We want a crop-spraying drone for the dealers' catalogue. The buyers are spraying contractors and farm co-ops. They drive from field to field in a pickup, get the thing out, fill it, fly it and rinse it, and they repair it themselves with hex keys. It carries 16 L (16 kg) of liquid and puts out about 4 L/min at 2 bar. It should hover at least 7 minutes with a full tank, hold its own height over the crop, and show the pilot the view ahead. You must be able to read the fill level from outside.

For transport, with the propellers off, it has to fit a space 1.1 m wide, 1.1 m long and 1 m high. One person should get it from that state to ready for its propellers in three minutes without tools. Two people lift it, so keep it under 27 kg with battery, without liquid or propellers. Two things are fixed. Dealers already stock our 30 inch folding propeller, which gives 135 N at full throttle and bolts on with four M4 screws on a 31 mm circle. They also stock the 12-cell, 44.4 V, 22 Ah pack: 170 x 258 x 56 mm, 5.9 kg. Expect dust, sun, farm chemicals every day and some hard landings.

We'll build 300 a year, and I want parts and assembly under €4,500 with the battery. We have lathes, mills, a router, saws and an assembly bench. Around us are the usual subcontractors: foundries, plastics moulders of every sort, sheet metal, extrusion, composites, welding, grinding, heat treatment, coating, rubber, foam and circuit boards. Tooling is fine where the numbers carry it.

The designer's answer:

**What it must lift and survive**

1. At the mass limit it takes off at 27 + 16 + about 1 kg of propellers = 44 kg, or 432 N. For hard landings I take 3 g on one skid, so on two legs: 44 x 9.81 x 3 / 2 = 648 N per leg.

2. **Six rotors.** Four give 4 x 135 = 540 N, only 1.25 times the weight, which leaves little for control. Six give 810 N, or 1.9 times. Eight would also fly, but add two motors and two arms to the cost. With rotors 908 mm from the centre, neighbours are also 908 mm apart, so the 762 mm propellers pass with 146 mm between tips.

**Getting a 1.8 m wheelbase into a pickup**

3. **The outer arms hang down.** Swung sideways, each would reach 532 mm from its pivot, while the next pivot is only 429 mm away, so the arms would need two levels. Pull-off arms would expose power contacts to spray. Hanging arms use the height that the legs need anyway. With pivots 429 mm out and 596 mm up, their lowest parts, the front nozzles, stay about 50 mm off the ground and the folded width is just under 1 m.

4. **Lift closes the joint.** The pivot is 14 mm below the arm's axis, so lift presses the upper end faces together. At full thrust the moment is 135 x 0.479 = 65 N m. With about 32 mm from pin to face, the pin sees 2.0 kN. The 8 mm pin, of hardened 420 stainless, sees a bending stress of about 130 MPa. Fork and tongue are 7075, with two 6 mm cheeks round a 14 mm slot.

5. **A screwed sleeve locks it.** A toggle latch would be quicker, but its adjustment wears. The sleeve slides 38 mm, the last 12 mm on an M50 x 1.5 thread: eight turns by hand. Pin and screw heads lie inside its bore. An O-ring adds friction against shaking loose.

6. **Flared stubs, plain tubes.** The stub is 60 mm wide at the hub and 40 mm round at the joint. Its highest bending stress is where the round part begins: 135 x 0.560 = 75.6 N m over 2,660 mm³, or 28 MPa. The outer arm is 40 x 1.5 mm 6061 tube, at 135 x 0.409 / 1,680 mm³ = 33 MPa where it leaves the tongue. A 2 mm wall would add 0.36 kg over six arms for strength they don't need. Moulded carbon would be lighter, but laying up 1,800 stubs a year works against the cost aim. Die-cast A380 suits that number.

**A hub that takes arms and legs**

7. Two 2 mm 7075 plates, 44 mm apart, clamp the stubs. Four posts through each stub stand in rows 47 mm apart. The outer row sees 135 x 790 / 47 = 2.3 kN, or 1.1 kN per M4 screw. Over each leg, a pillar ties both plates together, so the leg's moment doesn't bend the lower plate alone.

8. The legs lean out 20°. If the skids slide freely, the moment at the upper bolt hole is 648 x 0.197 = 128 N m. A 20 x 1.5 mm tube in 6061 has 268 mm³ there and would see about 480 MPa, against 276 MPa yield. So the legs are 20 x 2 mm tube in 7075: over 328 mm³ that is about 390 MPa, against 455 MPa. This is the tightest strength margin worked out here. At the plate the moment is 648 x 0.213 = 138 N m. The two inner socket screws, 22 mm from the pillar's outer edge, take 3.1 kN each, or 360 MPa, against 450 MPa yield for A2-70. Foam cushions on the skids soften the touch.

**Sixteen litres between the legs**

9. The tank's upper flanks lean with the legs, so four short clamps carry it and no separate cradle is needed. It is translucent HDPE with a 3 mm wall and level marks at 10, 12, 14 and 16 L. Rotomoulding suits a hollow shape this size at 300 a year; a blow mould costs far more. Eighteen bosses with blind inserts are spin-welded to the outside, so no fastener pierces the wall.

10. The battery lies on the tank's deck, between two kerbs and under two straps. It lifts over the 15 mm rear kerb and slides out backwards without tools.

11. Eight 110-015 tips give about 0.49 L/min each at 2 bar, or 3.9 L/min. They hang in pairs under four arms. The 5 L/min diaphragm pump has some reserve. Hoses are 10 mm on the suction side, 8 mm along the arms and 6 mm in the stalks, all in push-in fittings.

**Motors and current**

12. Hover at the estimated 41 kg needs 67 N per rotor at about 19 A, or 844 W. Speed scales to 3,600 x √(67/135) = 2,540 rpm, so torque is at most 3.2 N m, or 3.4 at 44 kg; the motor is rated at 3.5. On an estimated current that is too close to call: torque and winding heat must be measured with our propeller, and a stronger motor chosen if they are too high. Full thrust takes about 55 A. At 3,600 rpm that is at most 6.5 N m, against a 7.5 N m peak. No gearbox is needed.

13. I buy stator and magnets as a frameless set and make base and bell, so the bell carries our propeller's bolt circle. Two sealed 6901 bearings sit 25 mm apart. The lower one is fixed and takes the lift; the upper floats on a wave washer. The speed controller sits in the pod, its fins through the cover.

14. Loaded hover draws 116 A in all. Six rotors at full thrust draw 330 A, within the anti-spark plug's 400 A for seconds. Arm wires run inside the tubes and through a cable way in the hinge. Foam bushes hold them clear of the rivets. The antenna cable comes down its mast, and radar, meter and pump leads are tied along arms and legs.

15. A radar under one rear pod measures height. A camera with lamps looks forward. The satellite antenna and compass stand on a mast, away from the heavy currents.

**How the pieces are made**

- Die-cast: stubs. The core draws from the wide root, the outside has 1.5° draft, and the spigot is turned.
- Turned, then milled: fork, tongue, sleeve, motor base and bell, pod clamp, leg socket.
- Milled: pod housing and tank hangers.
- Sawn and drilled: arm tubes, legs, skids, stalks, threaded bars, aerial nuts.
- Routed: hub plates in 7075; tray and battery plate in phenolic laminate.
- Laser-cut: pod covers and camera bracket, the latter bent once.
- Vacuum-formed ASA: canopy. An injection tool would not pay at 300 a year.
- Moulded: skid tees, hose clips, filler cap.
- Bought: bearings, motor sets, speed controllers, pump, nozzles, fittings, electronics.

**Building and mending it**

1. Build motors and pods. Press in each shaft with the lower inner ring supported, so the balls take no force.
2. Bond the posts into each stub and the fork onto its end.
3. Fit board, camera and stubs to the lower plate, add seals and pillars, and close the hub with the upper plate.
4. Fit leg sockets, pin on the outer arms and draw the wires through.
5. Fit stalks, legs, hangers and skids, then the tank with its pump, then the hoses.
6. Fit tray and flight controller through the 160 mm hatch, then antenna, canopy and battery.

For service, four screws free the canopy and four the tray; the arm plugs are on the board below. Four more open a pod.

**Check against the brief**

- Payload 16 L, 16 kg: the lift is met, 810 N against 432 N. The volume below the 16 L mark isn't shown; work it out from the tank's shape and check it with measured water.
- 4 L/min at 2 bar: 3.9 by tip rating; to be tested.
- Hover of 7 minutes: 7.8 minutes takes 116 x 0.13 = 15 Ah, 69% of the pack. At 44 kg, about 129 A takes the same 15 Ah in 7 minutes. Met on estimated current; to be tested.
- Transport size: met, just under 1,000 mm wide, about 900 long, 819 high.
- Under 27 kg: not certain. The first estimate was 24 kg, but the pieces in these metals, with their wiring, add up to about 27 kg; weigh the first one. The thin arm tubes save 0.36 kg, but the strong legs take back 0.19 kg. More must come out of arms and pods to stay under 27 kg with the changes below.
- Ready in three minutes without tools: one strap to take off and six sleeves of eight turns; to be timed.
- Propeller and battery: the propeller fits, with four M4 holes on a 31 mm circle. The battery fits too: the kerbs are 258 mm apart, and the pack as drawn is 254 mm long between them. Only its corner guards, above the kerbs, reach 258 mm.
- Height, forward view and fill level: radar, camera and marks are there; height holding to be tested.
- Hard landings: by calculation the legs and their socket screws hold at 3 g with the whole load on one skid. The rest of that load path is to be drop-tested.
- Dust, sun, chemicals and rinsing: to be tested. Foam walls and grommets keep splashes out, but the hub isn't watertight, so no pressure washer.
- Repair with hex keys: missed in part, as bonded and riveted joints are replaced as assemblies. This stays open: the buyer must be asked whether that will do, or those joints need screws. Loose lock nuts would also need a spanner. So the legs' upper bolts run into bosses on the sockets, and those of skids and camera bracket into bars with two threads. Ribs keep the hose clips' nuts from turning, and the aerials' nuts are spun on by hand and pinched with a screw.
- €4,500: not costed; parts, battery and assembly must be priced before release. Cast stubs, plain tubes, the formed canopy and the rotomoulded tank serve it.

Folded arms would swing on the road, so a 3 m hook-and-loop strap, not yet among the model's pieces, is to come in the box. It goes round all six tubes just above the hose clips, which takes 2.7 m, and is drawn hand-tight. There is no stop button on the drone. The transmitter has a guarded switch that stops all six rotors by radio, so that nobody reaches past them for the main plug.

Not acceptable as drawn: three needs are missed, and the model has nothing for them yet.

- The arms have no catch or buffer and must be lowered by hand. Each hinge needs a catch that holds the raised arm, about 8 N m at the pin; its form and its place in the joint are to be worked out.
- Nothing warns of a loose sleeve; the rotors must not start until every sleeve is home. A sensor at each joint and its wiring to the flight controller are to be worked out.
- The arm outlets have no fuses; each needs one that carries 55 A for seconds but melts before its wire. Its type, for the 50.4 V of a full pack, and its room on the board are to be worked out.

Also open: manifold and reducers hang in their hoses. They need holders, which are still to be drawn.

The three missed needs must be met, and the weight brought under its limit, before release.

design.py (build123d, millimetres) builds the pieces and their assembly, and ends with product, the parts list, where each made piece names the folder of its shop programs. Its other words: bodies: what moves as one, the first standing still; joins: how the copies of a body hold; joints: a tree, each at 0 in the pose drawn; stops: copies that meet at the end of a range; order: each copy with the way it comes from, and how far; show: about six seconds of the product at work; carries: the load of its use; yearly: how many are made in a year; spec: the ratings, loads, sizes and flows of such a product; drives: what moves each axis; tools: tool points with their payload; balances: it walks, flies, swims or balances; harnesses: wires and cables with their ends, holds and runs, cut to length. Part 1 of 3:

FILE: design.py
import functools
import math

from build123d import *


# Six-rotor crop sprayer, 16 L, folded for transport with its propellers off. The nose is toward -y.
# Turned outlines are lists of (diameter, z). Names that end in _AT are stations along an arm, from the hub's centre.

PITCH = {3: 0.5, 4: 0.7, 5: 0.8, 6: 1}
CLEAR = {3: 3.4, 4: 4.5, 6: 6.4}
RIVET_HOLE, RIVET_HEAD = 3.1, 6.3
BOND = 0.1  # play of a bonded or clamped tube in its bore
STANDOFF_FLATS, STANDOFF_THREAD = 5.5, 10
WASHER, WIDE_WASHER, RETAINER = (4.3, 9, 0.8), (4.3, 12, 1), (5.3, 15, 2)  # ISO 7089 M4, ISO 7093 M4, DIN 7349 M5

# Hub
ARM_Z, ARM_ANGLES = 610, range(0, 360, 60)
SPRAY_ARMS, RADAR_ARM, ANTENNA_ARM = (0, 3, 4, 5), 1, 4
PLATE_T, PLATE_REACH, PLATE_FLAT, HUB_GAP = 2, 175, 72, 44
HUB_UNDER, HUB_FLOOR, HUB_TOP = ARM_Z - HUB_GAP / 2 - PLATE_T, ARM_Z - HUB_GAP / 2, ARM_Z + HUB_GAP / 2 + PLATE_T
HATCH_D, MAIN_HOLE, LEAD_HOLE, LEAD_HOLE_AT, LEAD_HOLE_ANGLES = 160, 40, 20, 90, (30, 210, 330)
TIE_AT, TIE_Y = 97, 6  # a pair of holes before each stub takes the tie of its harness
POST_D, POST_AT, POST_Y, POST_THREAD = 8, (118, 165), 15, 11
PILLAR_D, PILLAR_BORE = 32, 18  # over each leg, so that both plates take its moment
SEAL_AT, SEAL, SEAL_WAIST, SEAL_ROUND = 109, (78, 47, 8), 64, 14  # foam that shuts the hub between the stubs
BOARD_FLAT, BOARD_T, BOARD_LIFT, BOARD_GRID = 62, 2, 6, (108, 62)
OUTLET_AT, THROTTLE_AT, THROTTLE_Y, MAIN_PAD_Y, MAIN_PAD_HOLE, SIGNAL_Y, AUXILIARY_Y, PUMP_ARM = 46, 52, 17, 10, 6.5, -45, 56, 4
SIGNALS = ("PWM6", "PWM1", "PWM2", "GND", "PWM3", "PWM4", "PWM7", "PWM5")  # six throttles and the pump's
VOLTS, HOVER_AMPS, PUMP_AMPS, AVIONICS_AMPS, PHASE_AMPS = 44.4, 19, 1.4, 0.5, 37
MAIN_AMPS = round(6 * HOVER_AMPS + PUMP_AMPS + AVIONICS_AMPS)
TRAY, TRAY_LIFT, PAD = (120, 74, 2), 20, (60, 40, 3)
CONTROLLER, POWER_MODULE, RECEIVER, MODULE_Y = (72, 46, 16), (50, 36, 14), (46, 32, 13), 112
CONTROLLER_PORTS = {"antenna": (-27, -1, 4), "board": (0, -1, 8), "radio": (15, -1, 7), "meter": (28, -1, 5), "power": (0, 1, 6), "radar": (24, 1, 4)}  # x, side, pins
RECEIVER_PORTS, PORT_Z = {"radio": (13, 1, 7), "camera": (-12, -1, 4)}, 8
AERIAL_SPOTS, AERIAL_L, AERIAL_STUD, COAX_X = [(160, 42), (-160, 42)], 108, (6, 11), 17  # two whips under the hub, in sight of the pilot
AERIAL_NUT, AERIAL_PINCH = (20, 12, 7), 7.5
NUT_BAR = (10, 5)  # width and thickness of the bars that take two screws each
PLUG_H, PLUG_PITCH, PLUG_CONTACT = 20, 14, 10

# Canopy
CANOPY_Z, CANOPY_H, CANOPY_WALL, CANOPY_ROUND, CANOPY_DRAFT, CANOPY_SKIRT = 581, 90, 2, 5, 3, 15
SPINE_PLAN = [(39, -221), (87, -205), (87, 186), (39, 200)]
SPINE_FRONT = [(95, -CANOPY_SKIRT), (95, 57), (47, CANOPY_H)]
WING_PLAN = [(150, -72), (218, -47), (218, 47), (150, 72)]
WING_FRONT = [(225, -CANOPY_SKIRT), (225, 81), (168, 88)]
DOME_PLAN = [(60, -189), (149, -138), (181, -45), (181, 45), (149, 138), (60, 189)]
DOME_ROWS = [(-CANOPY_SKIRT, 1), (57, 0.98), (75, 0.9), (86, 0.6)]  # z, size
NOTCH_W, NOTCH_H, BRACKET_NOTCH = 64, 53, (54, 6)
CANOPY_GRID, CANOPY_POST = (60, 300), 35

# Camera and antenna
CAMERA, CAMERA_Y, CAMERA_Z, LAMP_X, LAMP_D = (108, 40, 22), -226, 606, 36, 20
BRACKET_W, BRACKET_T, BRACKET_BEND, BRACKET_L, BRACKET_H, BRACKET_X, BRACKET_BOLT = 46, 3, 3, 84, 33, 15, 72
ANTENNA_AT, MAST_D, MAST_L, MAST_SEAT, ANTENNA_FLANGE, ANTENNA_RIVET = 240, 8, 155, 12, (46, 18, 3), 18
MAST_WALL = 1.5  # the mast rings at 105 Hz, and the rotors turn at 60 Hz at most
ANTENNA_FOOT_OUT = [(ANTENNA_FLANGE[0], 0), ANTENNA_FLANGE[::2], (16, ANTENNA_FLANGE[2]), (16, 19), (11, 31)]
DISH_OUT, DISH_BORE = [(10, 0), (12, 1), (12, 14), (40, 16), (40, 18)], 14
PUCK_D, PUCK_H, PUCK_OUTLET = 65, 16, 30.5

# Arm stub: rows of (station, width, height, fullness)
TUBE_D, TUBE_WALL, STUB_AT, STUB_L, STUB_CHAMFER = 40, 1.5, 108, 300, 0.5
STUB_ROWS = [(0, 60, 45, 4.5), (40, 60, 45, 4.5), (80, 59, 45, 4.3), (120, 54, 45, 3.7), (160, 48, 44.4, 2.9), (200, 43, 42.4, 2.3), (240, 41, 41, 2)]
STUB_ROOM = [(0, 56, 40.6, 4.5), (40, 54.5, 39.6, 4.5), (80, 52.5, 38.6, 4.3), (120, 48.5, 37.6, 3.7), (160, 43, 36.6, 2.9), (200, 38, 35.6, 2.3), (240, 35.6, 34.6, 2), (300, 33, 33, 2)]

# Folding joint
FOLD, PIVOT_AT, PIVOT_DROP, EYE_R, CHEEKS_W = 92, 429, 14, 7.5, 26
PIN_D, PIN_PLAY, PIN_L, PIN_THREAD, PIN_CHAMFER, PIN_SPOT_FACE = 8, 0.06, CHEEKS_W + 0.2, 7.5, 0.4, 10  # a slip fit in all three anodised eyes, captive between its two screws
FORK_AT, SPLIT_AT, LOCK_THREAD, LOCK_PITCH, LOCK_BORE, LOCK_PILOT = 372, 437, 50, 1.5, 48.5, 48.3
LOCK_ALLOWANCE = 0.08  # each of the two threads is cut so much free, for its hard anodising
FORK_L, FORK_SHOULDER, FORK_SEAT, FORK_RIVET, FORK_EAR, FORK_SLIT, SPIGOT_D = SPLIT_AT - FORK_AT, 48, 36, 18, 6, 12, 40
FORK_THREAD = (FORK_SEAT, FORK_SHOULDER)
FORK_OUT = [(43, 0), (44, 0.5), (44, FORK_SEAT), (LOCK_THREAD, FORK_SEAT), (LOCK_THREAD, FORK_SHOULDER - 0.8), (LOCK_PILOT, FORK_SHOULDER), (LOCK_PILOT, FORK_L)]
FORK_IN = [(41.1, 0), (TUBE_D + BOND, 0.5), (TUBE_D + BOND, FORK_SEAT), (34, FORK_SEAT), (34, 40)]
WAY_D, WAY_FLOOR, WAY_R = 33, PIVOT_DROP - EYE_R, 5.5  # cable way through the hinge
TONGUE_W, TONGUE_PLAY, TONGUE_L, TONGUE_REACH, COLLAR_L, TUBE_SEAT = 14, 0.15, 62, SPLIT_AT - PIVOT_AT, 9, 18
HEEL, HEEL_RAMP = PIVOT_AT - FORK_AT - FORK_SHOULDER, 20  # folded, the tongue's heel lies flat on the floor of the fork's slot, out to 10 mm from the pin
TONGUE_OUT = [(LOCK_PILOT, 0), (LOCK_PILOT, COLLAR_L - 0.3), (LOCK_PILOT - 0.6, COLLAR_L), (43, COLLAR_L), (43, TONGUE_L - 1.5), (42.2, TONGUE_L)]
TONGUE_IN = [(34, 6), (34, TUBE_SEAT), (TUBE_D + BOND, TUBE_SEAT), (TUBE_D + BOND, TONGUE_L - 0.3), (40.7, TONGUE_L)]
SLEEVE_AT, SLEEVE_L, SLEEVE_LIP, SLEEVE_THREAD, FLUTES, FLUTE_R, FLUTE_DEPTH, FLUTE_START = 446, 44, 38, 12, 12, 6, 1.2, 5
SLEEVE_OUT = [(54, 0), (56, 1), (56, 40), (51, SLEEVE_L)]
SLEEVE_IN = [(LOCK_BORE, SLEEVE_THREAD), (LOCK_BORE, SLEEVE_LIP), (43.2, SLEEVE_LIP), (43.2, SLEEVE_L)]
SLEEVE_GROOVES = [(LOCK_THREAD + 0.4, SLEEVE_THREAD, SLEEVE_THREAD + 4), (45.5, 40, 42)]  # thread relief and O-ring groove
LOCK_TRAVEL = SLEEVE_AT + SLEEVE_LIP - SPLIT_AT - COLLAR_L
LOCK_GRIP = FORK_AT + FORK_THREAD[1] - SLEEVE_AT + LOCK_TRAVEL
LOCK_TURN = 360 * LOCK_GRIP / LOCK_PITCH
TUBE_AT, TUBE_L, STOP_RIVET_AT = SPLIT_AT + TUBE_SEAT, 390, SLEEVE_AT + SLEEVE_L + RIVET_HEAD / 2
HARNESS_BUSH, BUSH_SLIT, BUSH_AT = (9, 38, 15), 0.5, (470, 822)  # foam that grips the harness in each end of the tube, clear of the rivets

# Motor pod, about the rotor's axis
ROTOR_AT, POD_X, POD_W, POD_H, POD_CORNER, POD_FLOOR, COVER_T = 908, (-59, 53), 66, 42, 10, 4, 4
POD_ROOM = [(-56, 16), (-44, 16), (-44, 30.5), (33, 30.5), (50, 13.5)]
VENT_L, VENT_W, VENT_X, VENT_PITCH, VENTS, VENT_DEPTH = 38, 2.5, (-28, 22), 5.5, 5, 3
CLAMP_L, CLAMP_D, CLAMP_FLANGE, CLAMP_GRID, CLAMP_PILOT, CLAMP_RIVET, CLAMP_THREAD = 46, 44, (46, 45, 4), (38, 34), 30, 12, 7
CLAMP_AT, CLAMP_SEAT = ROTOR_AT + POD_X[0] - CLAMP_L, CLAMP_L - CLAMP_FLANGE[2]
EAR_Z, EAR_T, EAR_H, EAR_D, PINCH_X, SLIT, SLIT_SAW, SLIT_END = (6, 24), 8, 14, 59, 25, 1.5, 40, (37, 24)
CLAMP_IN = [(41.1, 0), (TUBE_D + BOND, 0.5), (TUBE_D + BOND, CLAMP_SEAT), (26, CLAMP_SEAT), (26, CLAMP_L + 2)]
COVER_SCREWS = [(-48, 27), (-48, -27), (44, 25), (44, -25)]
ESC_X, ESC_W, ESC_EAR, ESC_SEAT, SINK_X, FINS = (-42, 10), 36, (-3, 25.5), -13, (-42, 26), 10
PHASE_X, PHASE_HOLE, PHASE_SOCKET, PHASE_PITCH = 25, 14, (-34, 0, 3.5), 7  # three 4 mm bullet sockets on the speed controller
RADAR, RADAR_XY, RADAR_SCREWS, RADAR_FOOT, RADAR_OUTLET = (28, 96, 17), (-43, -31), [(-51, 9), (-51, -9)], 4, (-43, -15, -28)

# Motor, from the pod's top face
MOTOR_D, MOTOR_H, MOTOR_GRID, MOTOR_PILOT, BASE_T, BASE_NOTCHES, BASE_NOTCH = 96, 48, 34, 28, 6, 18, (40, 7)
SHAFT_D, BEARING_D, BEARING_W, BEARING_Z = 12, 24, 6, (3, 28)  # 6901
WAVE_WASHER = (19.6, 23.6, 0.3, 1.2)  # bore, outside, sheet, height as fitted: it preloads the floating upper bearing
WAVE_Z = BEARING_Z[1] - WAVE_WASHER[3]
SPACER = (12.1, 15, BEARING_Z[1] - BEARING_Z[0] - BEARING_W)  # the retaining screw clamps through it, not through the balls
BASE_OUT = [(27, -2), (MOTOR_PILOT - 0.05, -1.5), (MOTOR_PILOT - 0.05, 0), (88, 0), (93, 2.5), (93, BASE_T), (35, BASE_T), (35, 12), (29.95, 12), (29.95, 33.5), (29, 34)]
SEAT_D, FLOATING_SEAT_D, JOURNAL_D = BEARING_D - 0.01, BEARING_D + 0.01, SHAFT_D + 0.005  # M7, H7 and k5
BASE_IN = [(25, -2), (SEAT_D, -1.5), (SEAT_D, 9), (21, 9), (21, 11), (19, 11), (19, WAVE_Z), (FLOATING_SEAT_D, WAVE_Z), (FLOATING_SEAT_D, 33.7), (24.6, 34)]
BELL_OUT = [(MOTOR_D, 7.5), (MOTOR_D, 43.5), (MOTOR_D - 2, 44.5), (52, MOTOR_H)]
BELL_IN = [(93, 7.5), (93, 34), (91, 34), (91, 42)]
BELL_HUB = [(15.5, 34), (15.5, 36), (40, 36), (40, 42)]
BELL_SEAM = (MOTOR_D - 0.6, 11.6, 12.4)  # the fine ring near the rim
BELL_VENTS, BELL_VENT_Z, BELL_VENT_H, BELL_VENT_SAW, BELL_VENT_AT = 12, 39, 3, 25, 56
PROPELLER_PCD = 31  # four M4 for the hub of a 30 inch folding propeller
SHAFT_HEAD, SHAFT_TIGHT = (14, 2), 0.03
SHAFT_TIP = BEARING_Z[0] + 0.7  # inside the lower ring, so that the retaining washer always bears on the ring
SHAFT_OUT = [(11.2, SHAFT_TIP), (JOURNAL_D, SHAFT_TIP + 0.5), (JOURNAL_D, MOTOR_H - SHAFT_HEAD[1]), (SHAFT_HEAD[0] - 0.2, MOTOR_H - SHAFT_HEAD[1]), (SHAFT_HEAD[0] - 0.2, MOTOR_H)]
SHAFT_BORE, SHAFT_THREAD = (6, 20), 11
STATOR_D, STATOR_Z, STATOR_H, SLOTS, MAGNETS, AIR_GAP = 84, 12, 20, 36, 40, 0.4

# Nozzle stalk, from the pod's cover downward
STALK_X, STALK_D, STALK_WALL, STALK_L, STALK_SEAT, STALK_SLOT, STALK_SLOT_Z = 41, 16, 1.5, 120, 28, (26, 8), 39
STALK_FLANGE, STALK_SCREW_Y = (35, 20, 4), 13.5
STALK_FOOT_OUT = [(35, 0), (35, 4), (19, 4), (19, 52.5), (18, 53)]
STALK_FOOT_IN = [(13, 0), (13, STALK_SEAT), (STALK_D + BOND, STALK_SEAT), (STALK_D + BOND, 52.7), (16.7, 53)]
NOZZLE_TWIST = {0: -90, 3: -90, 4: -30, 5: 210}  # the two tips lie fore and aft in flight; a stalk has only the hole for its own arm
NOZZLE_FORK, NOZZLE_SPLAY, NOZZLE_REACH = (14, 25), 22, 12
NOZZLE_BOSS, NOZZLE_PIN_Z, NOZZLE_PIN_HOLE = 14, -10, 3.1  # the tip of the nozzle's screw stands in a hole of the stalk
CLIP_AT, CLIP_W, CLIP_WALL, CLIP_DROP, CLIP_SCREW, CLIP_TAIL, CLIP_SLIT, CLIP_HOLE = (358, 663), 6, 2, 39, 28, 7, 1.5, 3.2
CLIP_RIB = (3.5, 1.5, 2.8)  # length, thickness, distance from the screw's axis
CLIP_TURN = {0: 0, 3: 0, 4: 40, 5: -40}
HOSE_D, UNION_AT, UNION_DROP, UNION_L, COLLET_H, COLLET_DEPTH, PUSH_IN = 8, 820, 46, 32, 4, 7, 12

# Landing gear
LEG_D, LEG_WALL, LEG_L, LEG_LEAN, LEG_SPLAY = 20, 2, 576, 20, 5
SKID_X, SKID_L, SKID_WALL, TEE_Y, CUSHION_D, CUSHION_L, CUSHION_BORE = 324, 534, 1.5, 120, 36, 130, 19.5
LEG_TILT = math.degrees(math.acos(math.cos(math.radians(LEG_LEAN)) * math.cos(math.radians(LEG_SPLAY))))
LEG_SPAN = (HUB_UNDER - CUSHION_D / 2) / math.cos(math.radians(LEG_TILT))
SOCKET_SEAT, SOCKET_BOLT, SOCKET_THREAD, SOCKET_PCD = 18, 46, 8.5, 25
SOCKET_BOSS = (9, 11.5, 6.5)  # diameter, start from the leg's axis, length
SOCKET_OUT = [(38, -8), (38, 14), (26, 24), (26, 59), (24, 60)]
SOCKET_IN = [(LEG_D + BOND, SOCKET_SEAT), (LEG_D + BOND, 59.5), (21.1, 60)]
TEE_D, TEE_L, TEE_H, TEE_BOLT, TEE_BOSS, BOLT_HOLE = 26, 36, 46, 34, 13.5, 4.2
LEG_START = LEG_SPAN - SOCKET_SEAT - LEG_L
TEE_SOCKET = [(17.6, 0), (18, LEG_START), (LEG_D + BOND, LEG_START), (LEG_D + 0.7, TEE_H)]
HANGER_UP, HANGER_D, HANGER_T, HANGER_PAD, HANGER_SCREW_Y, HANGER_EAR, HANGER_PINCH = 386, 25.6, 14, (6.5, 4, 54), 21, (21, 12), 16.5

# Tank, from the middle of its deck
DECK_Z, TANK_W, TANK_L, TANK_WALL, TANK_ROUND, TANK_BLEND, TANK_CORNER = 480, 366, 310, 3, 10, 2, 38
CHINE_Z, DEADRISE, KEEL = -149, 25, [(40, -218), (TANK_L / 2 + 5, -202)]
BOSS_H, INSERT_L = 8, 7
BOSS_OUT = [(20, 0), (20, 2), (13, 3), (13, BOSS_H)]
INSERT_OUT = [(9, BOSS_H - INSERT_L), (9, 3), (7, 3), (7, BOSS_H)]
CHANNEL = [(13, -BOSS_H), (20, 4)]  # two cross the deck, and sink the battery plate's bosses
DECK_HALF = SKID_X - (DECK_Z - CUSHION_D / 2) * math.tan(math.radians(LEG_LEAN)) - (HANGER_PAD[0] + BOSS_H) / math.cos(math.radians(LEG_LEAN))
LEVEL_TICKS, TICK_W, TICK_H = [(-99, 30), (-80, 30), (-61, 30), (-41, 80)], 3, 0.6  # z and length for 10, 12, 14 and the rated 16 L, on each flank
KERB, KERB_Y, KERB_H = (206, 27, 45), 142.5, 11
REAR_KERB_H = 15  # the battery is lifted over it, and lies between the two kerbs
PROW_SIDE = [(-130, -55), (-218, -55), (-224, -85), (-196, -201), (-130, -201)]
PROW_PLAN = [(24, -228), (106, -130)]
PROW_FRONT = [(58, -203), (96, -185), (96, -118), (36, -52)]
STEP_Z, STEP_Y, FRONT_INSERT = -133, -192, (21.5, -185)
NECK_D, NECK_L, NECK_TILT, NECK_TOP, NECK_BORE = 85, 108, 18, (0, -214, 22), 66
NECK_WEB, NECK_WEB_AT, BEAD_R, BEAD_DEPTH, BEAD_L = (70, 56, 64), (-167, -6), 30, 6, 190
CAP_D, CAP_H, CAP_WALL, CAP_LOBES, CAP_PLAY = 96, 19, 2.5, 10, 0.6
GASKET_T, STRAINER_BEAD, GASKET_SET = 2.5, 1.9, 1.7  # the seals of the two caps, free and hand tight
BREATHER_D, BREATHER_BOSS, BREATHER_SPOTS = 2, 1.2, [(0, 0), (4.5, 0), (-4.5, 0)]  # the valve's stem and two air holes
RIDGE_PITCH, RIDGE, GROOVE, RIDGE_Z, GROOVE_Z, RELIEF_Z = 5, (1.5, 1.2), (1.75, 1.5), -14.25, -19, (-6.5, -2.5)  # both caps' threads, from a cap's floor: depth, tip
SUMP_D, SUMP_Z, SUMP_BORE, SUMP_FLOOR = 57, -239, 40, 8
SUMP_CAP_OUT = [(63, 0), (67, 2), (67, 24.5), (66, 25)]
OUTLET_D, OUTLET_PITCH = 13.16, 1.337  # G1/4
SUMP_CAP_IN = [(OUTLET_D, 0), (OUTLET_D, SUMP_FLOOR), (SUMP_D + CAP_PLAY, SUMP_FLOOR), (SUMP_D + CAP_PLAY, SUMP_CAP_OUT[-1][1])]
DRAIN_DROP, METER_X, RETURN_X, ELBOW_REACH = 34, 58, 116, 23
PUMP_D, PUMP_X, PUMP_Y, PUMP_GRID, PUMP_FOOT, PUMP_AXIS, PUMP_PORT, PUMP_HEAD_GRID = 50, -116, -114, (60, 28), 4, 20, (40, 38, 13), (46, 42)
MANIFOLD_XYZ, MANIFOLD_TILT, MANIFOLD_L, MANIFOLD_Y, INLET_LEAN, INLET_L = (-112, -146, 556), 18, 48, 8.5, 18, 24
BATTERY, BATTERY_PLATE, SHELF_T, BATTERY_GRID, STRAP_Y, STRAP_W, STRAP_T = (170, 256, 56), (208, 252), 3, (192, 206), 60, 20, 1.2

BASE = (Align.CENTER, Align.CENTER, Align.MIN)
HUNG = (Align.CENTER, Align.CENTER, Align.MAX)


def outline(points, plane=Plane.XY):
    with BuildSketch(plane) as sketch:
        with BuildLine():
            Polyline(*points, close=True)
        make_face()
    return sketch.sketch


def both_sides(half):
    return [*half, *[(-x, y) for x, y in reversed(half)]]


def half_section(outside, inside=()):
    """What a turned piece is revolved from. A bore that stops short of an end is blind."""
    low, high, inside = outside[0][1], outside[-1][1], list(inside)
    if not inside:
        inside = [(0, low), (0, high)]
    if inside[0][1] > low:
        inside = [(0, low), (0, inside[0][1]), *inside]
    if inside[-1][1] < high:
        inside = [*inside, (0, inside[-1][1]), (0, high)]
    return outline([(d / 2, z) for d, z in [*outside, *reversed(inside)]], Plane.XZ)


def tapped_hole(d, depth):
    """A blind thread below each current location, drilled two pitches deeper."""
    Cylinder(d / 2, depth, align=HUNG, mode=Mode.SUBTRACT)
    Cylinder((d - PITCH[d]) / 2, depth + 2 * PITCH[d], align=HUNG, mode=Mode.SUBTRACT)


def cross_hole(d, z, turn=0):
    """A hole right through, square to the z axis; along x unless turned."""
    with Locations(Pos(0, 0, z) * Rot(0, 0, turn) * Rot(0, 90, 0)):
        Hole(d / 2)


def corners(x, y):
    return [(sx * x / 2, sy * y / 2) for sx in (1, -1) for sy in (1, -1)]


def point(frame, x=0, y=0, z=0):
    return tuple(round(v, 3) for v in (frame * Pos(x, y, z)).position)


def heading(frame, x=0, y=0, z=0):
    return tuple(round(v, 6) for v in ((frame * Pos(x, y, z)).position - frame.position).normalized())


def station(at):
    """On an arm: z points outward and y to the motor's side."""
    return Pos(at, 0, 0) * Plane.YZ.location


def leg_frame(sx, sy):
    """On the skid's axis: z runs up the leg and x points away from the tank."""
    return Pos(sx * SKID_X, sy * TEE_Y, CUSHION_D / 2) * Rot(0, 0, 90 - 90 * sx) * Rot(0, -LEG_LEAN, 0) * Rot(sx * sy * LEG_SPLAY, 0, 0)


def seat_frame(leg):
    """Where a leg's axis meets the lower plate: z is up and x is the way the leg leans out."""
    x, y, _ = heading(leg, z=-1)
    return Pos((leg * Pos(0, 0, LEG_SPAN)).position) * Rot(0, 0, math.degrees(math.atan2(y, x)))


FLIP = Rot(180, 0, 0)
STUBS = [Pos(0, 0, ARM_Z) * Rot(0, 0, angle) for angle in ARM_ANGLES]
ARMS = [stub * Pos(PIVOT_AT, 0, -PIVOT_DROP) * Rot(0, FOLD, 0) * Pos(-PIVOT_AT, 0, PIVOT_DROP) for stub in STUBS]
PODS = [arm * Pos(ROTOR_AT, 0, 0) for arm in ARMS]
MOTORS = [pod * Pos(0, 0, POD_H / 2) for pod in PODS]
COVERS = [pod * Pos(0, 0, -POD_H / 2 - COVER_T) for pod in PODS]
STALKS = [COVERS[k] * Pos(STALK_X, 0, 0) * FLIP for k in SPRAY_ARMS]
NOZZLES = [stalk * Pos(0, 0, STALK_SEAT + STALK_L) * Rot(0, 0, NOZZLE_TWIST[k]) for k, stalk in zip(SPRAY_ARMS, STALKS)]
TIPS = [Pos(s * NOZZLE_FORK[0], 0, NOZZLE_FORK[1]) * Rot(0, s * NOZZLE_SPLAY, 0) for s in (1, -1)]
CLIPS = [frame[k] * station(at) * Rot(0, 0, turn) for k in SPRAY_ARMS for frame, at, turn in zip((STUBS, ARMS), CLIP_AT, (0, CLIP_TURN[k]))]
UNIONS = [ARMS[k] * station(UNION_AT) * Rot(0, 0, CLIP_TURN[k]) * Pos(0, -UNION_DROP) for k in SPRAY_ARMS]
LEG_SIDES = [(1, 1), (1, -1), (-1, -1), (-1, 1)]
LEGS = [leg_frame(*sides) for sides in LEG_SIDES]
SEATS = [seat_frame(leg) for leg in LEGS]
SOCKET_IN_SEAT = Rot(0, 180 - LEG_TILT, 0)
SOCKETS = [seat * SOCKET_IN_SEAT for seat in SEATS]
LEG_TWIST = Vector(heading(LEGS[0], x=1)).get_signed_angle(Vector(heading(SOCKETS[0], x=-1)), Vector(heading(LEGS[0], z=1)))
TEES = [leg * Rot(0, 0, 90 - 90 * sx * sy) for leg, (sx, sy) in zip(LEGS, LEG_SIDES)]
SKID_IN_TEE = Rot(90 - LEG_SPLAY, 0, 0)
SKIDS = [Pos(s * SKID_X, 0, CUSHION_D / 2) * Rot(0, -s * LEG_LEAN, 0) * Rot(90, 0, 0) for s in (1, -1)]
HANGERS = [leg * Pos(0, 0, HANGER_UP) * Rot(90 + 90 * sx, 0, 0) for leg, (sx, _) in zip(LEGS, LEG_SIDES)]
POST_SPOTS = [point(Rot(0, 0, angle), at, y)[:2] for angle in ARM_ANGLES for at in POST_AT for y in (POST_Y, -POST_Y)]
TIE_SPOTS = [point(Rot(0, 0, angle), TIE_AT, y)[:2] for angle in ARM_ANGLES for y in (TIE_Y, -TIE_Y)]
LEAD_SPOTS = [point(Rot(0, 0, angle), LEAD_HOLE_AT)[:2] for angle in LEAD_HOLE_ANGLES]
SOCKET_SCREWS = [point(Rot(0, 0, angle), SOCKET_PCD / 2)[:2] for angle in (0, 120, 240)]
SOCKET_SPOTS = [point(seat, *spot)[:2] for seat in SEATS for spot in SOCKET_SCREWS]
BRACKET_SPOTS = [(x, CAMERA_Y + BRACKET_BOLT) for x in (BRACKET_X, -BRACKET_X)]
BOARD_Z = HUB_FLOOR + BOARD_LIFT
TRAY_Z = BOARD_Z + BOARD_T + TRAY_LIFT
CONTROLLER_Z = TRAY_Z + TRAY[2] + PAD[2]
EYE = Pos(0, CAMERA_Y, CAMERA_Z) * Rot(90, 0, 0)
ANTENNA = STUBS[ANTENNA_ARM] * Pos(ANTENNA_AT, 0, HUB_GAP / 2)
DISH = ANTENNA * Pos(0, 0, MAST_SEAT + MAST_L - DISH_BORE)
PUCK = DISH * Pos(0, 0, DISH_OUT[-1][1]) * Rot(0, 0, 30)
DECK = Pos(0, 0, DECK_Z)
NECK = Pos(NECK_TOP) * Rot(NECK_TILT, 0, 0)
SUMP = DECK * Pos(0, 0, SUMP_Z - GASKET_SET - SUMP_FLOOR)
DRAIN = SUMP * Pos(0, 0, -DRAIN_DROP)
PUMP = DECK * Pos(PUMP_X, PUMP_Y, CHINE_Z - (TANK_W / 2 + PUMP_X) * math.tan(math.radians(DEADRISE))) * Rot(0, 180 + DEADRISE, 0) * Pos(0, 0, BOSS_H)
PUMP_INLET, PUMP_OUTLET = (Pos(s * PUMP_PORT[0], *PUMP_PORT[1:]) * Rot(0, 90 * s, 0) for s in (-1, 1))
MANIFOLD = Pos(MANIFOLD_XYZ) * Rot(0, MANIFOLD_TILT, 0)
MANIFOLD_PORTS = [Pos(0, sy * MANIFOLD_Y, 0) * Rot(0, 90 * sx, 0) * Pos(0, 0, MANIFOLD_L / 2) for sx, sy in ((1, 1), (-1, 1), (-1, -1), (1, -1))]
MANIFOLD_INLET = Rot(0, 180 + INLET_LEAN, 0) * Pos(0, 0, INLET_L)
PACK = DECK * Pos(0, 0, SHELF_T)
MAIN_PLUG = Pos(-250, -35, 452)
INSERTS = [  # each on the tank's skin, z outward
    *[hanger * Pos(-HANGER_PAD[0] - BOSS_H, y, 0) * Rot(0, 90, 0) for hanger in HANGERS for y in (HANGER_SCREW_Y, -HANGER_SCREW_Y)],
    *[DECK * Pos(x, y, -BOSS_H) for x, y in corners(*BATTERY_GRID)],
    *[PUMP * Pos(x, y, -BOSS_H) for x, y in corners(*PUMP_GRID)],
    *[DECK * Pos(s * FRONT_INSERT[0], STEP_Y, FRONT_INSERT[1]) * Rot(90, 0, 0) for s in (1, -1)],
]


# ---------------------------------------------------------------- hub

def hub_outline():
    with BuildSketch() as sketch:
        Polygon(*[point(Rot(0, 0, angle), PLATE_REACH, s * PLATE_FLAT / 2)[:2] for angle in ARM_ANGLES for s in (-1, 1)], align=None)
        fillet(sketch.vertices(), 10)
    return sketch.sketch


def make_lower_plate():
    with BuildPart() as plate:
        extrude(hub_outline(), PLATE_T)
        with Locations(*POST_SPOTS, *SOCKET_SPOTS, *TIE_SPOTS):
            Hole(CLEAR[4] / 2)
        with Locations(*corners(*BOARD_GRID), *BRACKET_SPOTS):
            Hole(CLEAR[3] / 2)
        with Locations(*LEAD_SPOTS):
            Hole(LEAD_HOLE / 2)
        with Locations(*AERIAL_SPOTS):
            Hole(CLEAR[AERIAL_STUD[0]] / 2)
        Hole(MAIN_HOLE / 2)
    return plate.part


def make_upper_plate():
    with BuildPart() as plate:
        extrude(hub_outline(), PLATE_T)
        with Locations(*POST_SPOTS, *SOCKET_SPOTS):
            Hole(CLEAR[4] / 2)
        with Locations(*corners(*CANOPY_GRID)):
            Hole(CLEAR[3] / 2)
        Hole(HATCH_D / 2)
    return plate.part


def stub_section(x, width, height, fullness):
    """A rounded oblong across the stub; both halves lean in from the parting line."""
    lean = math.tan(math.radians(1.5)) * (fullness > 2)
    halves = []
    for side in (1, -1):
        spots = []
        for step in range(13):
            c, s = math.cos(step * math.pi / 12), math.sin(step * math.pi / 12)
            reach = (abs(c) ** fullness + abs(s) ** fullness) ** (-1 / fullness)
            z = reach * s * height / 2
            spots.append(Vector(x, reach * c * (width / 2 - lean * z), side * z))
        halves.append(Edge.make_spline(spots, [Vector(0, -lean, side), Vector(0, -lean, -side)]))
    return Face(Wire(halves))


def stub_skin(spigot=TUBE_D):
    with BuildPart() as skin:
        loft([stub_section(*row) for row in STUB_ROWS])
        with BuildSketch(Plane.YZ.offset(STUB_ROWS[-1][0])):
            Circle(spigot / 2)
        extrude(amount=STUB_L - STUB_ROWS[-1][0])
        Box(2 * STUB_L, 100, HUB_GAP, mode=Mode.INTERSECT)  # flats for the hub plates
    return skin.part


def stub_room():
    with BuildPart() as room:
        loft([stub_section(*row) for row in STUB_ROOM], ruled=True)
    return room.part


def make_arm_stub():
    with BuildPart() as stub:
        add(stub_skin())
        chamfer(stub.edges().group_by(Axis.X)[-1], STUB_CHAMFER)
        add(stub_room(), mode=Mode.SUBTRACT)
        with Locations(*[(at - STUB_AT, y) for at in POST_AT for y in (POST_Y, -POST_Y)]):
            Hole((POST_D + BOND) / 2)
        with Locations(Pos(FORK_AT + FORK_RIVET - STUB_AT, 0, 0) * Rot(90, 0, 0)):
            Hole(RIVET_HOLE / 2)
    return stub.part


def make_antenna_stub():
    with BuildPart() as stub:
        add(make_arm_stub())
        with Locations(*[(ANTENNA_AT - STUB_AT + x, 0) for x in (ANTENNA_RIVET, -ANTENNA_RIVET)]):
            Cylinder(RIVET_HOLE / 2, HUB_GAP, align=BASE, mode=Mode.SUBTRACT)
    return stub.part


def make_root_post():
    with BuildPart() as post:
        Cylinder(POST_D / 2, HUB_GAP, align=BASE)
        chamfer(post.edges().filter_by(GeomType.CIRCLE), 0.3)
        with Locations(Pos(0, 0, HUB_GAP), FLIP):
            tapped_hole(4, POST_THREAD)
    return post.part


def make_leg_pillar():
    with BuildPart() as pillar:
        Cylinder(PILLAR_D / 2, HUB_GAP, align=BASE)
        Hole(PILLAR_BORE / 2)
        with Locations(*SOCKET_SCREWS):
            Hole(BOLT_HOLE / 2)
    return pillar.part


def make_hub_seal():
    wide, high, thick = SEAL
    with BuildPart() as seal:
        with BuildSketch():
            Rectangle(wide, high)
            with GridLocations(SEAL_WAIST + wide, 0, 2, 1):
                RectangleRounded(wide, HUB_GAP, SEAL_ROUND, mode=Mode.SUBTRACT)
        extrude(amount=thick)
    return seal.part


def make_distribution_board():
    with BuildPart() as board:
        with BuildSketch():
            RegularPolygon(BOARD_FLAT, 6, major_radius=False, rotation=30)
        extrude(amount=BOARD_T)
        with Locations(*corners(*BOARD_GRID)):
            Hole(1.6)
        with GridLocations(0, 2 * MAIN_PAD_Y, 1, 2):
            Hole(MAIN_PAD_HOLE / 2)
    return board.part


def make_controller_tray():
    with BuildPart() as tray:
        with BuildSketch():
            RectangleRounded(*TRAY[:2], 6)
            with GridLocations(86, 0, 2, 1):
                SlotOverall(40, 12, rotation=90, mode=Mode.SUBTRACT)  # air for the board below
        extrude(amount=TRAY[2])
        with Locations(*corners(*BOARD_GRID)):
            Hole(CLEAR[3] / 2)
    return tray.part


def make_damping_pad():
    with BuildPart() as pad:
        with BuildSketch():
            RectangleRounded(*PAD[:2], 3)
        extrude(amount=PAD[2])
    return pad.part


def softened(solid, radius, inset):
    """A faceted body with all its edges rounded, or the room that lies inset within it."""
    with BuildPart() as body:
        add(solid)
        offset(amount=-radius, kind=Kind.INTERSECTION)
        offset(amount=radius - inset, kind=Kind.ARC)
    return body.part


@functools.cache
def canopy_body(inset):
    """A spine from nose to tail and a wing over each side arm, on a low dome."""
    lobes = []
    for plan, front in ((SPINE_PLAN, SPINE_FRONT), (WING_PLAN, WING_FRONT)):
        with BuildPart() as lobe:
            extrude(outline(both_sides(plan), Plane.XY.offset(-CANOPY_SKIRT)), CANOPY_H + 2 * CANOPY_SKIRT, taper=CANOPY_DRAFT)
            extrude(outline(both_sides(front), Plane.XZ), 250, both=True, mode=Mode.INTERSECT)
        lobes.append(lobe.part)
    with BuildPart() as dome:
        ConvexPolyhedron([(x * size, y * size, z) for z, size in DOME_ROWS for x, y in both_sides(DOME_PLAN)])
    with BuildPart() as body:
        for lobe in (dome.part, *lobes):
            add(softened(lobe, CANOPY_ROUND, inset))
    return body.part


def make_canopy():
    with BuildPart() as canopy:
        add(canopy_body(0))
        add(canopy_body(CANOPY_WALL), mode=Mode.SUBTRACT)
        split(bisect_by=Plane.XY)
        with PolarLocations(PLATE_REACH + 25, len(ARM_ANGLES)):
            Box(100, NOTCH_W, 2 * NOTCH_H, mode=Mode.SUBTRACT)
        with Locations((0, SPINE_PLAN[0][1])):
            Box(BRACKET_NOTCH[0], 20, 2 * BRACKET_NOTCH[1], mode=Mode.SUBTRACT)
        with Locations(*corners(*CANOPY_GRID)):
            Hole(CLEAR[3] / 2)
    return canopy.part


def make_camera_bracket():
    with BuildPart() as bracket:
        with BuildSketch(Plane.YZ) as side:
            Polygon((0, 0), (BRACKET_L, 0), (BRACKET_L, BRACKET_T), (BRACKET_T, BRACKET_T), (BRACKET_T, BRACKET_H), (0, BRACKET_H), align=None)
            fillet(side.vertices().sort_by_distance((BRACKET_T, BRACKET_T))[0], BRACKET_BEND)
            fillet(side.vertices().sort_by_distance((0, 0))[0], BRACKET_BEND + BRACKET_T)
        extrude(amount=BRACKET_W / 2, both=True)
        for x in (BRACKET_X, -BRACKET_X):
            with Locations(Pos(x, BRACKET_BOLT), Pos(x, 0, CAMERA_Z - HUB_UNDER + BRACKET_T) * Rot(90, 0, 0)):
                Hole(CLEAR[3] / 2)
    return bracket.part


def nut_bar(d, pitch):
    """Two threads in one bar, which cannot turn while a hex key drives its screws."""
    wide, thick = NUT_BAR
    with BuildPart() as bar:
        Box(pitch + wide, wide, thick, align=BASE)
        with GridLocations(pitch, 0, 2, 1):
            Hole(d / 2)
    return bar.part


def make_bracket_bar():
    return nut_bar(3, 2 * BRACKET_X)


def make_aerial_nut():
    """Spun on by hand, then pinched with a hex key."""
    long, wide, high = AERIAL_NUT
    with BuildPart() as nut:
        with Locations((AERIAL_PINCH / 2, 0)):
            Box(long, wide, high, align=BASE)
        Hole(AERIAL_STUD[0] / 2)
        Box(long, SLIT, high, align=(Align.MIN, Align.CENTER, Align.MIN), mode=Mode.SUBTRACT)
        with Locations(Pos(AERIAL_PINCH, 0, high / 2) * Rot(-90, 0, 0)):
            Hole(3 / 2)
            Cylinder(CLEAR[3] / 2, wide, align=BASE, mode=Mode.SUBTRACT)
    return nut.part


def make_antenna_foot():
    with BuildPart() as foot:
        revolve(half_section(ANTENNA_FOOT_OUT, [(MAST_D + BOND, MAST_SEAT), (MAST_D + BOND, ANTENNA_FOOT_OUT[-1][1])]), Axis.Z)
        Box(100, ANTENNA_FLANGE[1], 100, mode=Mode.INTERSECT)
        with GridLocations(2 * ANTENNA_RIVET, 0, 2, 1):
            Hole(RIVET_HOLE / 2)
    return foot.part


def make_antenna_mast():
    with BuildPart() as mast:
        Cylinder(MAST_D / 2, MAST_L, align=BASE)
        Hole(MAST_D / 2 - MAST_WALL)
    return mast.part


def make_antenna_dish():
    with BuildPart() as dish:
        revolve(half_section(DISH_OUT, [(MAST_D + BOND, 0), (MAST_D + BOND, DISH_BORE)]), Axis.Z)
    return dish.part


# ---------------------------------------------------------------- folding arm

def cable_way():
    with BuildSketch() as way:
        Circle(WAY_D / 2)
        with Locations((0, -WAY_FLOOR)):
            Rectangle(WAY_D, WAY_D, align=(Align.CENTER, Align.MAX), mode=Mode.SUBTRACT)
        fillet(way.vertices().group_by(Axis.Y)[0], WAY_R)
    return way.sketch


def clamp_ears(*angles):
    with BuildSketch() as ears:
        for angle in angles:
            Rectangle(EAR_D, EAR_H, rotation=angle, align=(Align.MIN, Align.CENTER))
        Circle(EAR_D / 2, mode=Mode.INTERSECT)
        Circle(CLAMP_D / 2)
        fillet([v for v in ears.vertices() if abs(math.hypot(v.X, v.Y) - CLAMP_D / 2) < 0.01 and abs(v.Y) > 1], WAY_R)
    return ears.sketch


def pinch_hole():
    """For an M3 screw across the slit at each current location."""
    Hole(3 / 2)
    Cylinder(CLEAR[3] / 2, EAR_H, align=BASE, mode=Mode.SUBTRACT)
    with Locations((0, 0, EAR_H / 2 - 1)):
        Cylinder(3, EAR_H, align=BASE, mode=Mode.SUBTRACT)  # spot face


def fork_spigot():
    with BuildSketch() as spigot:
        Circle(SPIGOT_D / 2)
        Rectangle(CHEEKS_W, PIVOT_DROP + EYE_R, align=(Align.CENTER, Align.MAX))
        fillet(spigot.vertices().filter_by_position(Axis.Y, -SPIGOT_D / 2, -WAY_FLOOR), WAY_R)
        Rectangle(TONGUE_W, SPIGOT_D, align=(Align.CENTER, Align.MAX), mode=Mode.SUBTRACT)
    return spigot.sketch


def make_hinge_fork():
    pivot = PIVOT_AT - FORK_AT
    with BuildPart() as fork:
        revolve(half_section(FORK_OUT), Axis.Z)
        extrude(Pos(0, 0, FORK_EAR) * clamp_ears(-90), EAR_T / 2, both=True)
        revolve(half_section(FORK_IN), Axis.Z, mode=Mode.SUBTRACT)
        extrude(cable_way(), FORK_L, mode=Mode.SUBTRACT)
        with BuildSketch(Plane.XY.offset(FORK_SHOULDER)):
            Circle(LOCK_THREAD / 2)
            add(fork_spigot(), mode=Mode.SUBTRACT)
        extrude(amount=FORK_L, mode=Mode.SUBTRACT)
        with BuildSketch(Plane.YZ):  # the cheeks are rounded about the pin
            with Locations((-PIVOT_DROP, FORK_L - EYE_R)):
                Rectangle(2 * EYE_R, 2 * EYE_R, align=(Align.MAX, Align.MIN))
                Circle(EYE_R, mode=Mode.SUBTRACT)
        extrude(amount=CHEEKS_W, both=True, mode=Mode.SUBTRACT)
        with Locations((0, -PIVOT_DROP)):
            cross_hole(PIN_D, pivot)
        with Locations(*[sideways(s * CHEEKS_W / 2, pivot, -PIVOT_DROP) for s in (1, -1)]):
            Cylinder(PIN_SPOT_FACE / 2, CHEEKS_W, align=BASE, mode=Mode.SUBTRACT)
        with BuildSketch(Plane.YZ):
            with Locations((-SLIT_END[0], 0)):
                SlotCenterToCenter(2 * FORK_SLIT, SLIT_SAW, rotation=90)
        extrude(amount=SLIT / 2, both=True, mode=Mode.SUBTRACT)
        with Locations(sideways(0, FORK_EAR, -PINCH_X)):
            pinch_hole()
        cross_hole(RIVET_HOLE, FORK_RIVET)
    return fork.part


def heel_ramp():
    """Where the flank that leads to the heel leaves the tongue's eye, and where it ends: (below, behind) the pin."""
    cos, sin = math.cos(math.radians(HEEL_RAMP)), math.sin(math.radians(HEEL_RAMP))
    return [(EYE_R * cos, -EYE_R * sin), (HEEL, (HEEL * cos - EYE_R) / sin)]


def make_hinge_tongue():
    with BuildPart() as tongue:
        revolve(half_section(TONGUE_OUT, TONGUE_IN), Axis.Z)
        extrude(cable_way(), TUBE_SEAT, mode=Mode.SUBTRACT)
        with BuildSketch(Plane.YZ):
            with Locations((-PIVOT_DROP, -TONGUE_REACH)):
                Circle(EYE_R)
                Polygon((EYE_R, 0), (EYE_R, TONGUE_REACH), (-HEEL, TONGUE_REACH), *[(-below, behind) for below, behind in reversed(heel_ramp())], align=None)
                Circle(PIN_D / 2, mode=Mode.SUBTRACT)
        extrude(amount=(TONGUE_W - TONGUE_PLAY) / 2, both=True)
        with Locations(Pos(0, -PIVOT_DROP, -TONGUE_REACH) * Rot(90 - FOLD, 0, 0) * Pos(0, -HEEL)):  # the heel's face runs on across the collar
            Box(LOCK_PILOT, HEEL, TONGUE_REACH + COLLAR_L + 1, align=(Align.CENTER, Align.MAX, Align.MIN), mode=Mode.SUBTRACT)
        cross_hole(RIVET_HOLE, STOP_RIVET_AT - SPLIT_AT)
    return tongue.part


def make_hinge_pin():
    with BuildPart() as pin:
        Cylinder((PIN_D - PIN_PLAY) / 2, PIN_L, align=BASE)
        chamfer(pin.edges().filter_by(GeomType.CIRCLE), PIN_CHAMFER)
        with Locations(Pos(0, 0, PIN_L), FLIP):
            tapped_hole(5, PIN_THREAD)
    return pin.part


def make_lock_sleeve():
    with BuildPart() as sleeve:
        revolve(half_section(SLEEVE_OUT, [(LOCK_THREAD + 1, 0), (LOCK_THREAD, 0.5), (LOCK_THREAD, SLEEVE_THREAD), *SLEEVE_IN]), Axis.Z)
        for d, low, high in SLEEVE_GROOVES:
            with Locations((0, 0, low)):
                Cylinder(d / 2, high - low, align=BASE, mode=Mode.SUBTRACT)
        with BuildSketch(Plane.XY.offset(FLUTE_START)):
            with PolarLocations(SLEEVE_OUT[1][0] / 2 + FLUTE_R - FLUTE_DEPTH, FLUTES):
                Circle(FLUTE_R)
        extrude(amount=SLEEVE_L, mode=Mode.SUBTRACT)
    return sleeve.part


def make_arm_tube():
    with BuildPart() as tube:
        Cylinder(TUBE_D / 2, TUBE_L, align=BASE)
        Hole(TUBE_D / 2 - TUBE_WALL)
        cross_hole(RIVET_HOLE, STOP_RIVET_AT - TUBE_AT)
        cross_hole(RIVET_HOLE, CLAMP_AT + CLAMP_RIVET - TUBE_AT, 90)
    return tube.part


def make_harness_bush():
    bore, outside, long = HARNESS_BUSH
    with BuildPart() as bush:
        with BuildSketch():
            Circle(outside / 2)
            Circle(bore / 2, mode=Mode.SUBTRACT)
            Rectangle(BUSH_SLIT, outside, align=(Align.CENTER, Align.MIN), mode=Mode.SUBTRACT)
        extrude(amount=long)
    return bush.part


def clip_outline():
    with BuildSketch() as side:
        Circle(TUBE_D / 2 + CLIP_WALL)
        Rectangle(CLIP_TAIL, CLIP_DROP, align=(Align.CENTER, Align.MAX))
        with Locations((0, -CLIP_DROP)):
            Circle(HOSE_D / 2 + CLIP_WALL)
        fillet(side.vertices().filter_by_position(Axis.X, -CLIP_TAIL / 2 - 0.1, CLIP_TAIL / 2 + 0.1), 1.5)
        with Locations(*[(1 - CLIP_TAIL / 2, s * (CLIP_RIB[2] + CLIP_RIB[1] / 2) - CLIP_SCREW) for s in (1, -1)]):
            Rectangle(*CLIP_RIB[:2], align=(Align.MAX, Align.CENTER))  # ribs keep the nut from turning
        with Locations((0, -CLIP_DROP)):
            Circle(HOSE_D / 2, mode=Mode.SUBTRACT)
        Circle(TUBE_D / 2, mode=Mode.SUBTRACT)
        Rectangle(CLIP_SLIT, CLIP_DROP, align=(Align.CENTER, Align.MAX), mode=Mode.SUBTRACT)
    return side.sketch


def make_hose_clip():
    with BuildPart() as clip:
        extrude(clip_outline(), CLIP_W / 2, both=True)
        with Locations((0, -CLIP_SCREW)):
            cross_hole(CLIP_HOLE, 0)
    return clip.part


# ---------------------------------------------------------------- pod and motor

def make_pod_clamp():
    with BuildPart() as clamp:
        pilot = CLAMP_PILOT - 0.05
        revolve(half_section([(CLAMP_D, 0), (CLAMP_D, CLAMP_SEAT), (pilot, CLAMP_SEAT), (pilot, CLAMP_L + 1.5), (pilot - 1, CLAMP_L + 2)]), Axis.Z)
        with BuildSketch(*[Plane.XY.offset(z) for z in EAR_Z]):
            add(clamp_ears(0, 180))
        extrude(amount=EAR_T / 2, both=True)
        with BuildSketch(Plane.XY.offset(CLAMP_SEAT)):
            RectangleRounded(*CLAMP_FLANGE[:2], 4)
            with Locations(*corners(*CLAMP_GRID)):
                Circle(CLEAR[3] / 2, mode=Mode.SUBTRACT)
        extrude(amount=CLAMP_FLANGE[2])
        revolve(half_section(CLAMP_IN), Axis.Z, mode=Mode.SUBTRACT)
        with BuildSketch(Plane.XZ):
            with Locations(*[(s * SLIT_END[0], 0) for s in (1, -1)]):
                SlotCenterToCenter(2 * SLIT_END[1], SLIT_SAW, rotation=90)
        extrude(amount=SLIT / 2, both=True, mode=Mode.SUBTRACT)
        with Locations(*[Pos(x, 0, z) * Rot(-90, 0, 0) for x in (PINCH_X, -PINCH_X) for z in EAR_Z]):
            pinch_hole()
        cross_hole(RIVET_HOLE, CLAMP_RIVET, 90)
    return clamp.part


def pod_outline():
    with BuildSketch() as sketch:
        with Locations((sum(POD_X) / 2, 0)):
            Rectangle(POD_X[1] - POD_X[0], POD_W)
        chamfer(sketch.vertices(), POD_CORNER)
    return sketch.sketch


def make_pod_housing():
    with BuildPart() as pod:
        extrude(pod_outline(), POD_H / 2, both=True)
        with BuildSketch(Plane.XY.offset(ESC_SEAT)) as room:
            Polygon(*[(x, -y) for x, y in POD_ROOM], *reversed(POD_ROOM), align=None)
            fillet([v for v in room.vertices() if (round(v.X), round(abs(v.Y))) != POD_ROOM[1]], 6.5)
        extrude(amount=-POD_H, mode=Mode.SUBTRACT)
        with BuildSketch(Plane.XY.offset(ESC_SEAT)) as deep:
            add(room.sketch_local)
            with Locations(*[(ESC_EAR[0], s * POD_W / 2) for s in (1, -1)]):
                RectangleRounded(8, 24, 2, mode=Mode.SUBTRACT)  # ledges for the speed controller
            fillet([v for v in deep.vertices() if abs(v.X - ESC_EAR[0]) < 5 and abs(v.Y) > 30], 6.5)
        extrude(amount=POD_H / 2 - POD_FLOOR - ESC_SEAT, mode=Mode.SUBTRACT)
        Hole(MOTOR_PILOT / 2)
        with Locations((PHASE_X, 0)):
            Hole(PHASE_HOLE / 2)
        with Locations(*corners(MOTOR_GRID, MOTOR_GRID)):
            Hole(CLEAR[4] / 2)
        with Locations(*[Pos(x, y, -POD_H / 2) * FLIP for x, y in COVER_SCREWS], *[Pos(ESC_EAR[0], s * ESC_EAR[1], ESC_SEAT) * FLIP for s in (1, -1)]):
            tapped_hole(3, CLAMP_THREAD)
        with Locations(station(POD_X[0]) * FLIP):
            Cylinder(CLAMP_PILOT / 2, 8, align=HUNG, mode=Mode.SUBTRACT)
            with Locations(*corners(*CLAMP_GRID)):
                tapped_hole(3, CLAMP_THREAD)
        with BuildSketch(Plane.XZ.offset(POD_W / 2), Plane.XZ.offset(-POD_W / 2)):
            with Locations(*[(x, 0) for x in VENT_X]), GridLocations(0, VENT_PITCH, 1, VENTS):
                SlotOverall(VENT_L, VENT_W)
        extrude(amount=VENT_DEPTH, both=True, mode=Mode.SUBTRACT)
    return pod.part


def make_pod_cover():
    with BuildPart() as cover:
        with BuildSketch():
            add(pod_outline())
            with Locations((sum(SINK_X) / 2, 0)):
                RectangleRounded(SINK_X[1] - SINK_X[0] + 2, ESC_W + 2, 2, mode=Mode.SUBTRACT)
        extrude(amount=COVER_T)
        with Locations(*COVER_SCREWS):
            Hole(CLEAR[3] / 2)
        with Locations(*RADAR_SCREWS, (STALK_X, STALK_SCREW_Y), (STALK_X, -STALK_SCREW_Y)):
            Hole(3 / 2)
    return cover.part


def make_motor_base():
    with BuildPart() as base:
        revolve(half_section(BASE_OUT, BASE_IN), Axis.Z)
        with BuildSketch():
            with PolarLocations(BASE_NOTCH[0] + 10, BASE_NOTCHES):
                SlotCenterToCenter(20, BASE_NOTCH[1])  # cooling air
        extrude(amount=BASE_T, mode=Mode.SUBTRACT)
        with Locations(*corners(MOTOR_GRID, MOTOR_GRID)):
            Hole(4 / 2)
        with Locations((PHASE_X, 0)):
            Hole(PHASE_HOLE / 2)
    return base.part


def make_motor_bell():
    """With its magnets and shaft in, it is balanced with epoxy putty under the crown."""
    root, low, high = BELL_SEAM
    with BuildPart() as bell:
        revolve(half_section([BELL_OUT[0], (MOTOR_D, low), (root, low), (root, high), (MOTOR_D, high), *BELL_OUT[1:]], BELL_IN), Axis.Z)
        revolve(half_section(BELL_HUB), Axis.Z)
        with Locations((0, 0, MOTOR_H)):
            CounterBoreHole((SHAFT_D - SHAFT_TIGHT) / 2, SHAFT_HEAD[0] / 2, SHAFT_HEAD[1])
        with PolarLocations(PROPELLER_PCD / 2, 4, 45):
            Hole(4 / 2)
        with BuildSketch(Plane.XY.offset(BELL_VENT_Z)):
            with PolarLocations(BELL_VENT_AT, BELL_VENTS):
                Circle(BELL_VENT_SAW / 2)
        extrude(amount=BELL_VENT_H, mode=Mode.SUBTRACT)
    return bell.part

def make_motor_shaft():
    with BuildPart() as shaft:
        revolve(half_section(SHAFT_OUT, [(SHAFT_BORE[0], MOTOR_H - SHAFT_BORE[1]), (SHAFT_BORE[0], MOTOR_H)]), Axis.Z)
        with Locations(Pos(0, 0, SHAFT_OUT[0][1]) * FLIP):
            tapped_hole(5, SHAFT_THREAD)
    return shaft.part


def make_bearing_spacer():
    return make_ring(*SPACER)


def make_stator():
    with BuildPart() as stator:
        with BuildSketch(Plane.XY.offset(STATOR_Z)):
            Circle(30)
            with PolarLocations(35, SLOTS):
                Rectangle(12, 2.4)
            with PolarLocations(STATOR_D / 2 - 0.7, SLOTS):
                Rectangle(1.2, 5.6)  # pole shoes
            Circle(15, mode=Mode.SUBTRACT)
            with PolarLocations(22.5, 6, 30):
                Circle(4.5, mode=Mode.SUBTRACT)
        extrude(amount=STATOR_H)
        with Locations((0, 0, STATOR_Z + STATOR_H / 2)), PolarLocations(35.5, SLOTS):
            Box(9, 4.8, STATOR_H + 6)  # coils
    return stator.part


def make_magnet_ring():
    with BuildPart() as ring:
        revolve(half_section([(92.95, 10), (92.95, 34)], [(89, 10), (89, 34)]), Axis.Z)
        with Locations((0, 0, STATOR_Z)), PolarLocations(STATOR_D / 2 + AIR_GAP + 1.2, MAGNETS):
            Box(2.4, 5.4, STATOR_H, align=BASE)
    return ring.part


def make_speed_controller():
    with BuildPart() as esc:
        with Locations((sum(ESC_X) / 2, 0, -POD_H / 2)):
            Box(ESC_X[1] - ESC_X[0], ESC_W, 20, align=BASE)
        with Locations(Pos(PHASE_SOCKET) * Rot(0, 90, 0)):
            Box(10, 4 * PHASE_PITCH, PHASE_SOCKET[0] - ESC_X[0], align=HUNG)
            with GridLocations(0, PHASE_PITCH, 1, 3):
                Cylinder(4 / 2, 7, align=HUNG, mode=Mode.SUBTRACT)
        with Locations((sum(SINK_X) / 2, 0, -POD_H / 2)):
            Box(SINK_X[1] - SINK_X[0], ESC_W, 2)
            with GridLocations(7, 0, FINS, 1):
                Box(3, ESC_W, COVER_T + 2, align=HUNG)
        with BuildSketch(Plane.XY.offset(ESC_SEAT)):
            with Locations((ESC_EAR[0], 0)):
                SlotCenterToCenter(2 * ESC_EAR[1], 8, rotation=90)
                with GridLocations(0, 2 * ESC_EAR[1], 1, 2):
                    Circle(CLEAR[3] / 2, mode=Mode.SUBTRACT)
        extrude(amount=-2)
    return esc.part


# ---------------------------------------------------------------- landing gear

def make_leg_socket():
    seat = SOCKET_IN_SEAT.inverse()
    with BuildPart() as socket:
        revolve(half_section(SOCKET_OUT, SOCKET_IN), Axis.Z)
        split(bisect_by=Plane(seat), keep=Keep.BOTTOM)
        with Locations(*[seat * Pos(x, y) for x, y in SOCKET_SCREWS]):
            tapped_hole(4, SOCKET_THREAD)
        cross_hole(BOLT_HOLE, SOCKET_BOLT)
        with Locations(sideways(SOCKET_BOSS[1], SOCKET_BOLT)):  # the bolt's thread
            Cylinder(SOCKET_BOSS[0] / 2, SOCKET_BOSS[2], align=BASE)
            Cylinder(4 / 2, SOCKET_BOSS[2], align=BASE, mode=Mode.SUBTRACT)
    return socket.part


def make_leg():
    with BuildPart() as leg:
        Cylinder(LEG_D / 2, LEG_L, align=BASE)
        Hole(LEG_D / 2 - LEG_WALL)
        cross_hole(BOLT_HOLE, TEE_BOLT - LEG_START)
        cross_hole(BOLT_HOLE, LEG_L + SOCKET_SEAT - SOCKET_BOLT, LEG_TWIST)
    return leg.part


def make_mirrored_leg():
    with BuildPart() as leg:
        mirror(make_leg(), Plane.XZ)
    return leg.part


def make_skid():
    with BuildPart() as skid:
        Cylinder(LEG_D / 2, SKID_L)
        Hole(LEG_D / 2 - SKID_WALL)
        for z in (TEE_Y, -TEE_Y):
            cross_hole(BOLT_HOLE, z)
    return skid.part


def tee_skin():
    with BuildPart() as skin:
        with Locations(SKID_IN_TEE):
            Cylinder(TEE_D / 2, TEE_L)
        chamfer(skin.edges().filter_by(GeomType.CIRCLE), 1)
        Cylinder(TEE_D / 2 - 0.2, TEE_H, align=BASE)
        with BuildSketch(Plane.YZ):
            with Locations((0, 0), (0, TEE_BOLT)):
                Circle(5.5)
        extrude(amount=TEE_BOSS, both=True, taper=3)
    return skin.part


def make_skid_tee():
    with BuildPart() as tee:
        add(tee_skin())
        with Locations(SKID_IN_TEE):
            Hole((LEG_D + BOND) / 2)
        revolve(half_section(TEE_SOCKET), Axis.Z, mode=Mode.SUBTRACT)
        for z in (0, TEE_BOLT):
            cross_hole(BOLT_HOLE, z)
    return tee.part


def make_tee_bar():
    return nut_bar(4, TEE_BOLT)


def make_skid_cushion():
    with BuildPart() as cushion:
        Cylinder(CUSHION_D / 2, CUSHION_L, align=HUNG)
        fillet(cushion.edges().filter_by(GeomType.CIRCLE), 3)
        Hole(CUSHION_BORE / 2)  # stretched over the skid
    return cushion.part


def hanger_outline():
    back, thick, wide = HANGER_PAD
    with BuildSketch() as plan:
        Circle(HANGER_D / 2)
        with Locations((thick / 2 - back, 0)):
            Rectangle(thick, wide)
        Rectangle(*HANGER_EAR, align=(Align.MIN, Align.CENTER))
        fillet([v for v in plan.vertices() if math.hypot(v.X, v.Y) < HANGER_D / 2 + 0.1], 3.5)
    return plan.sketch
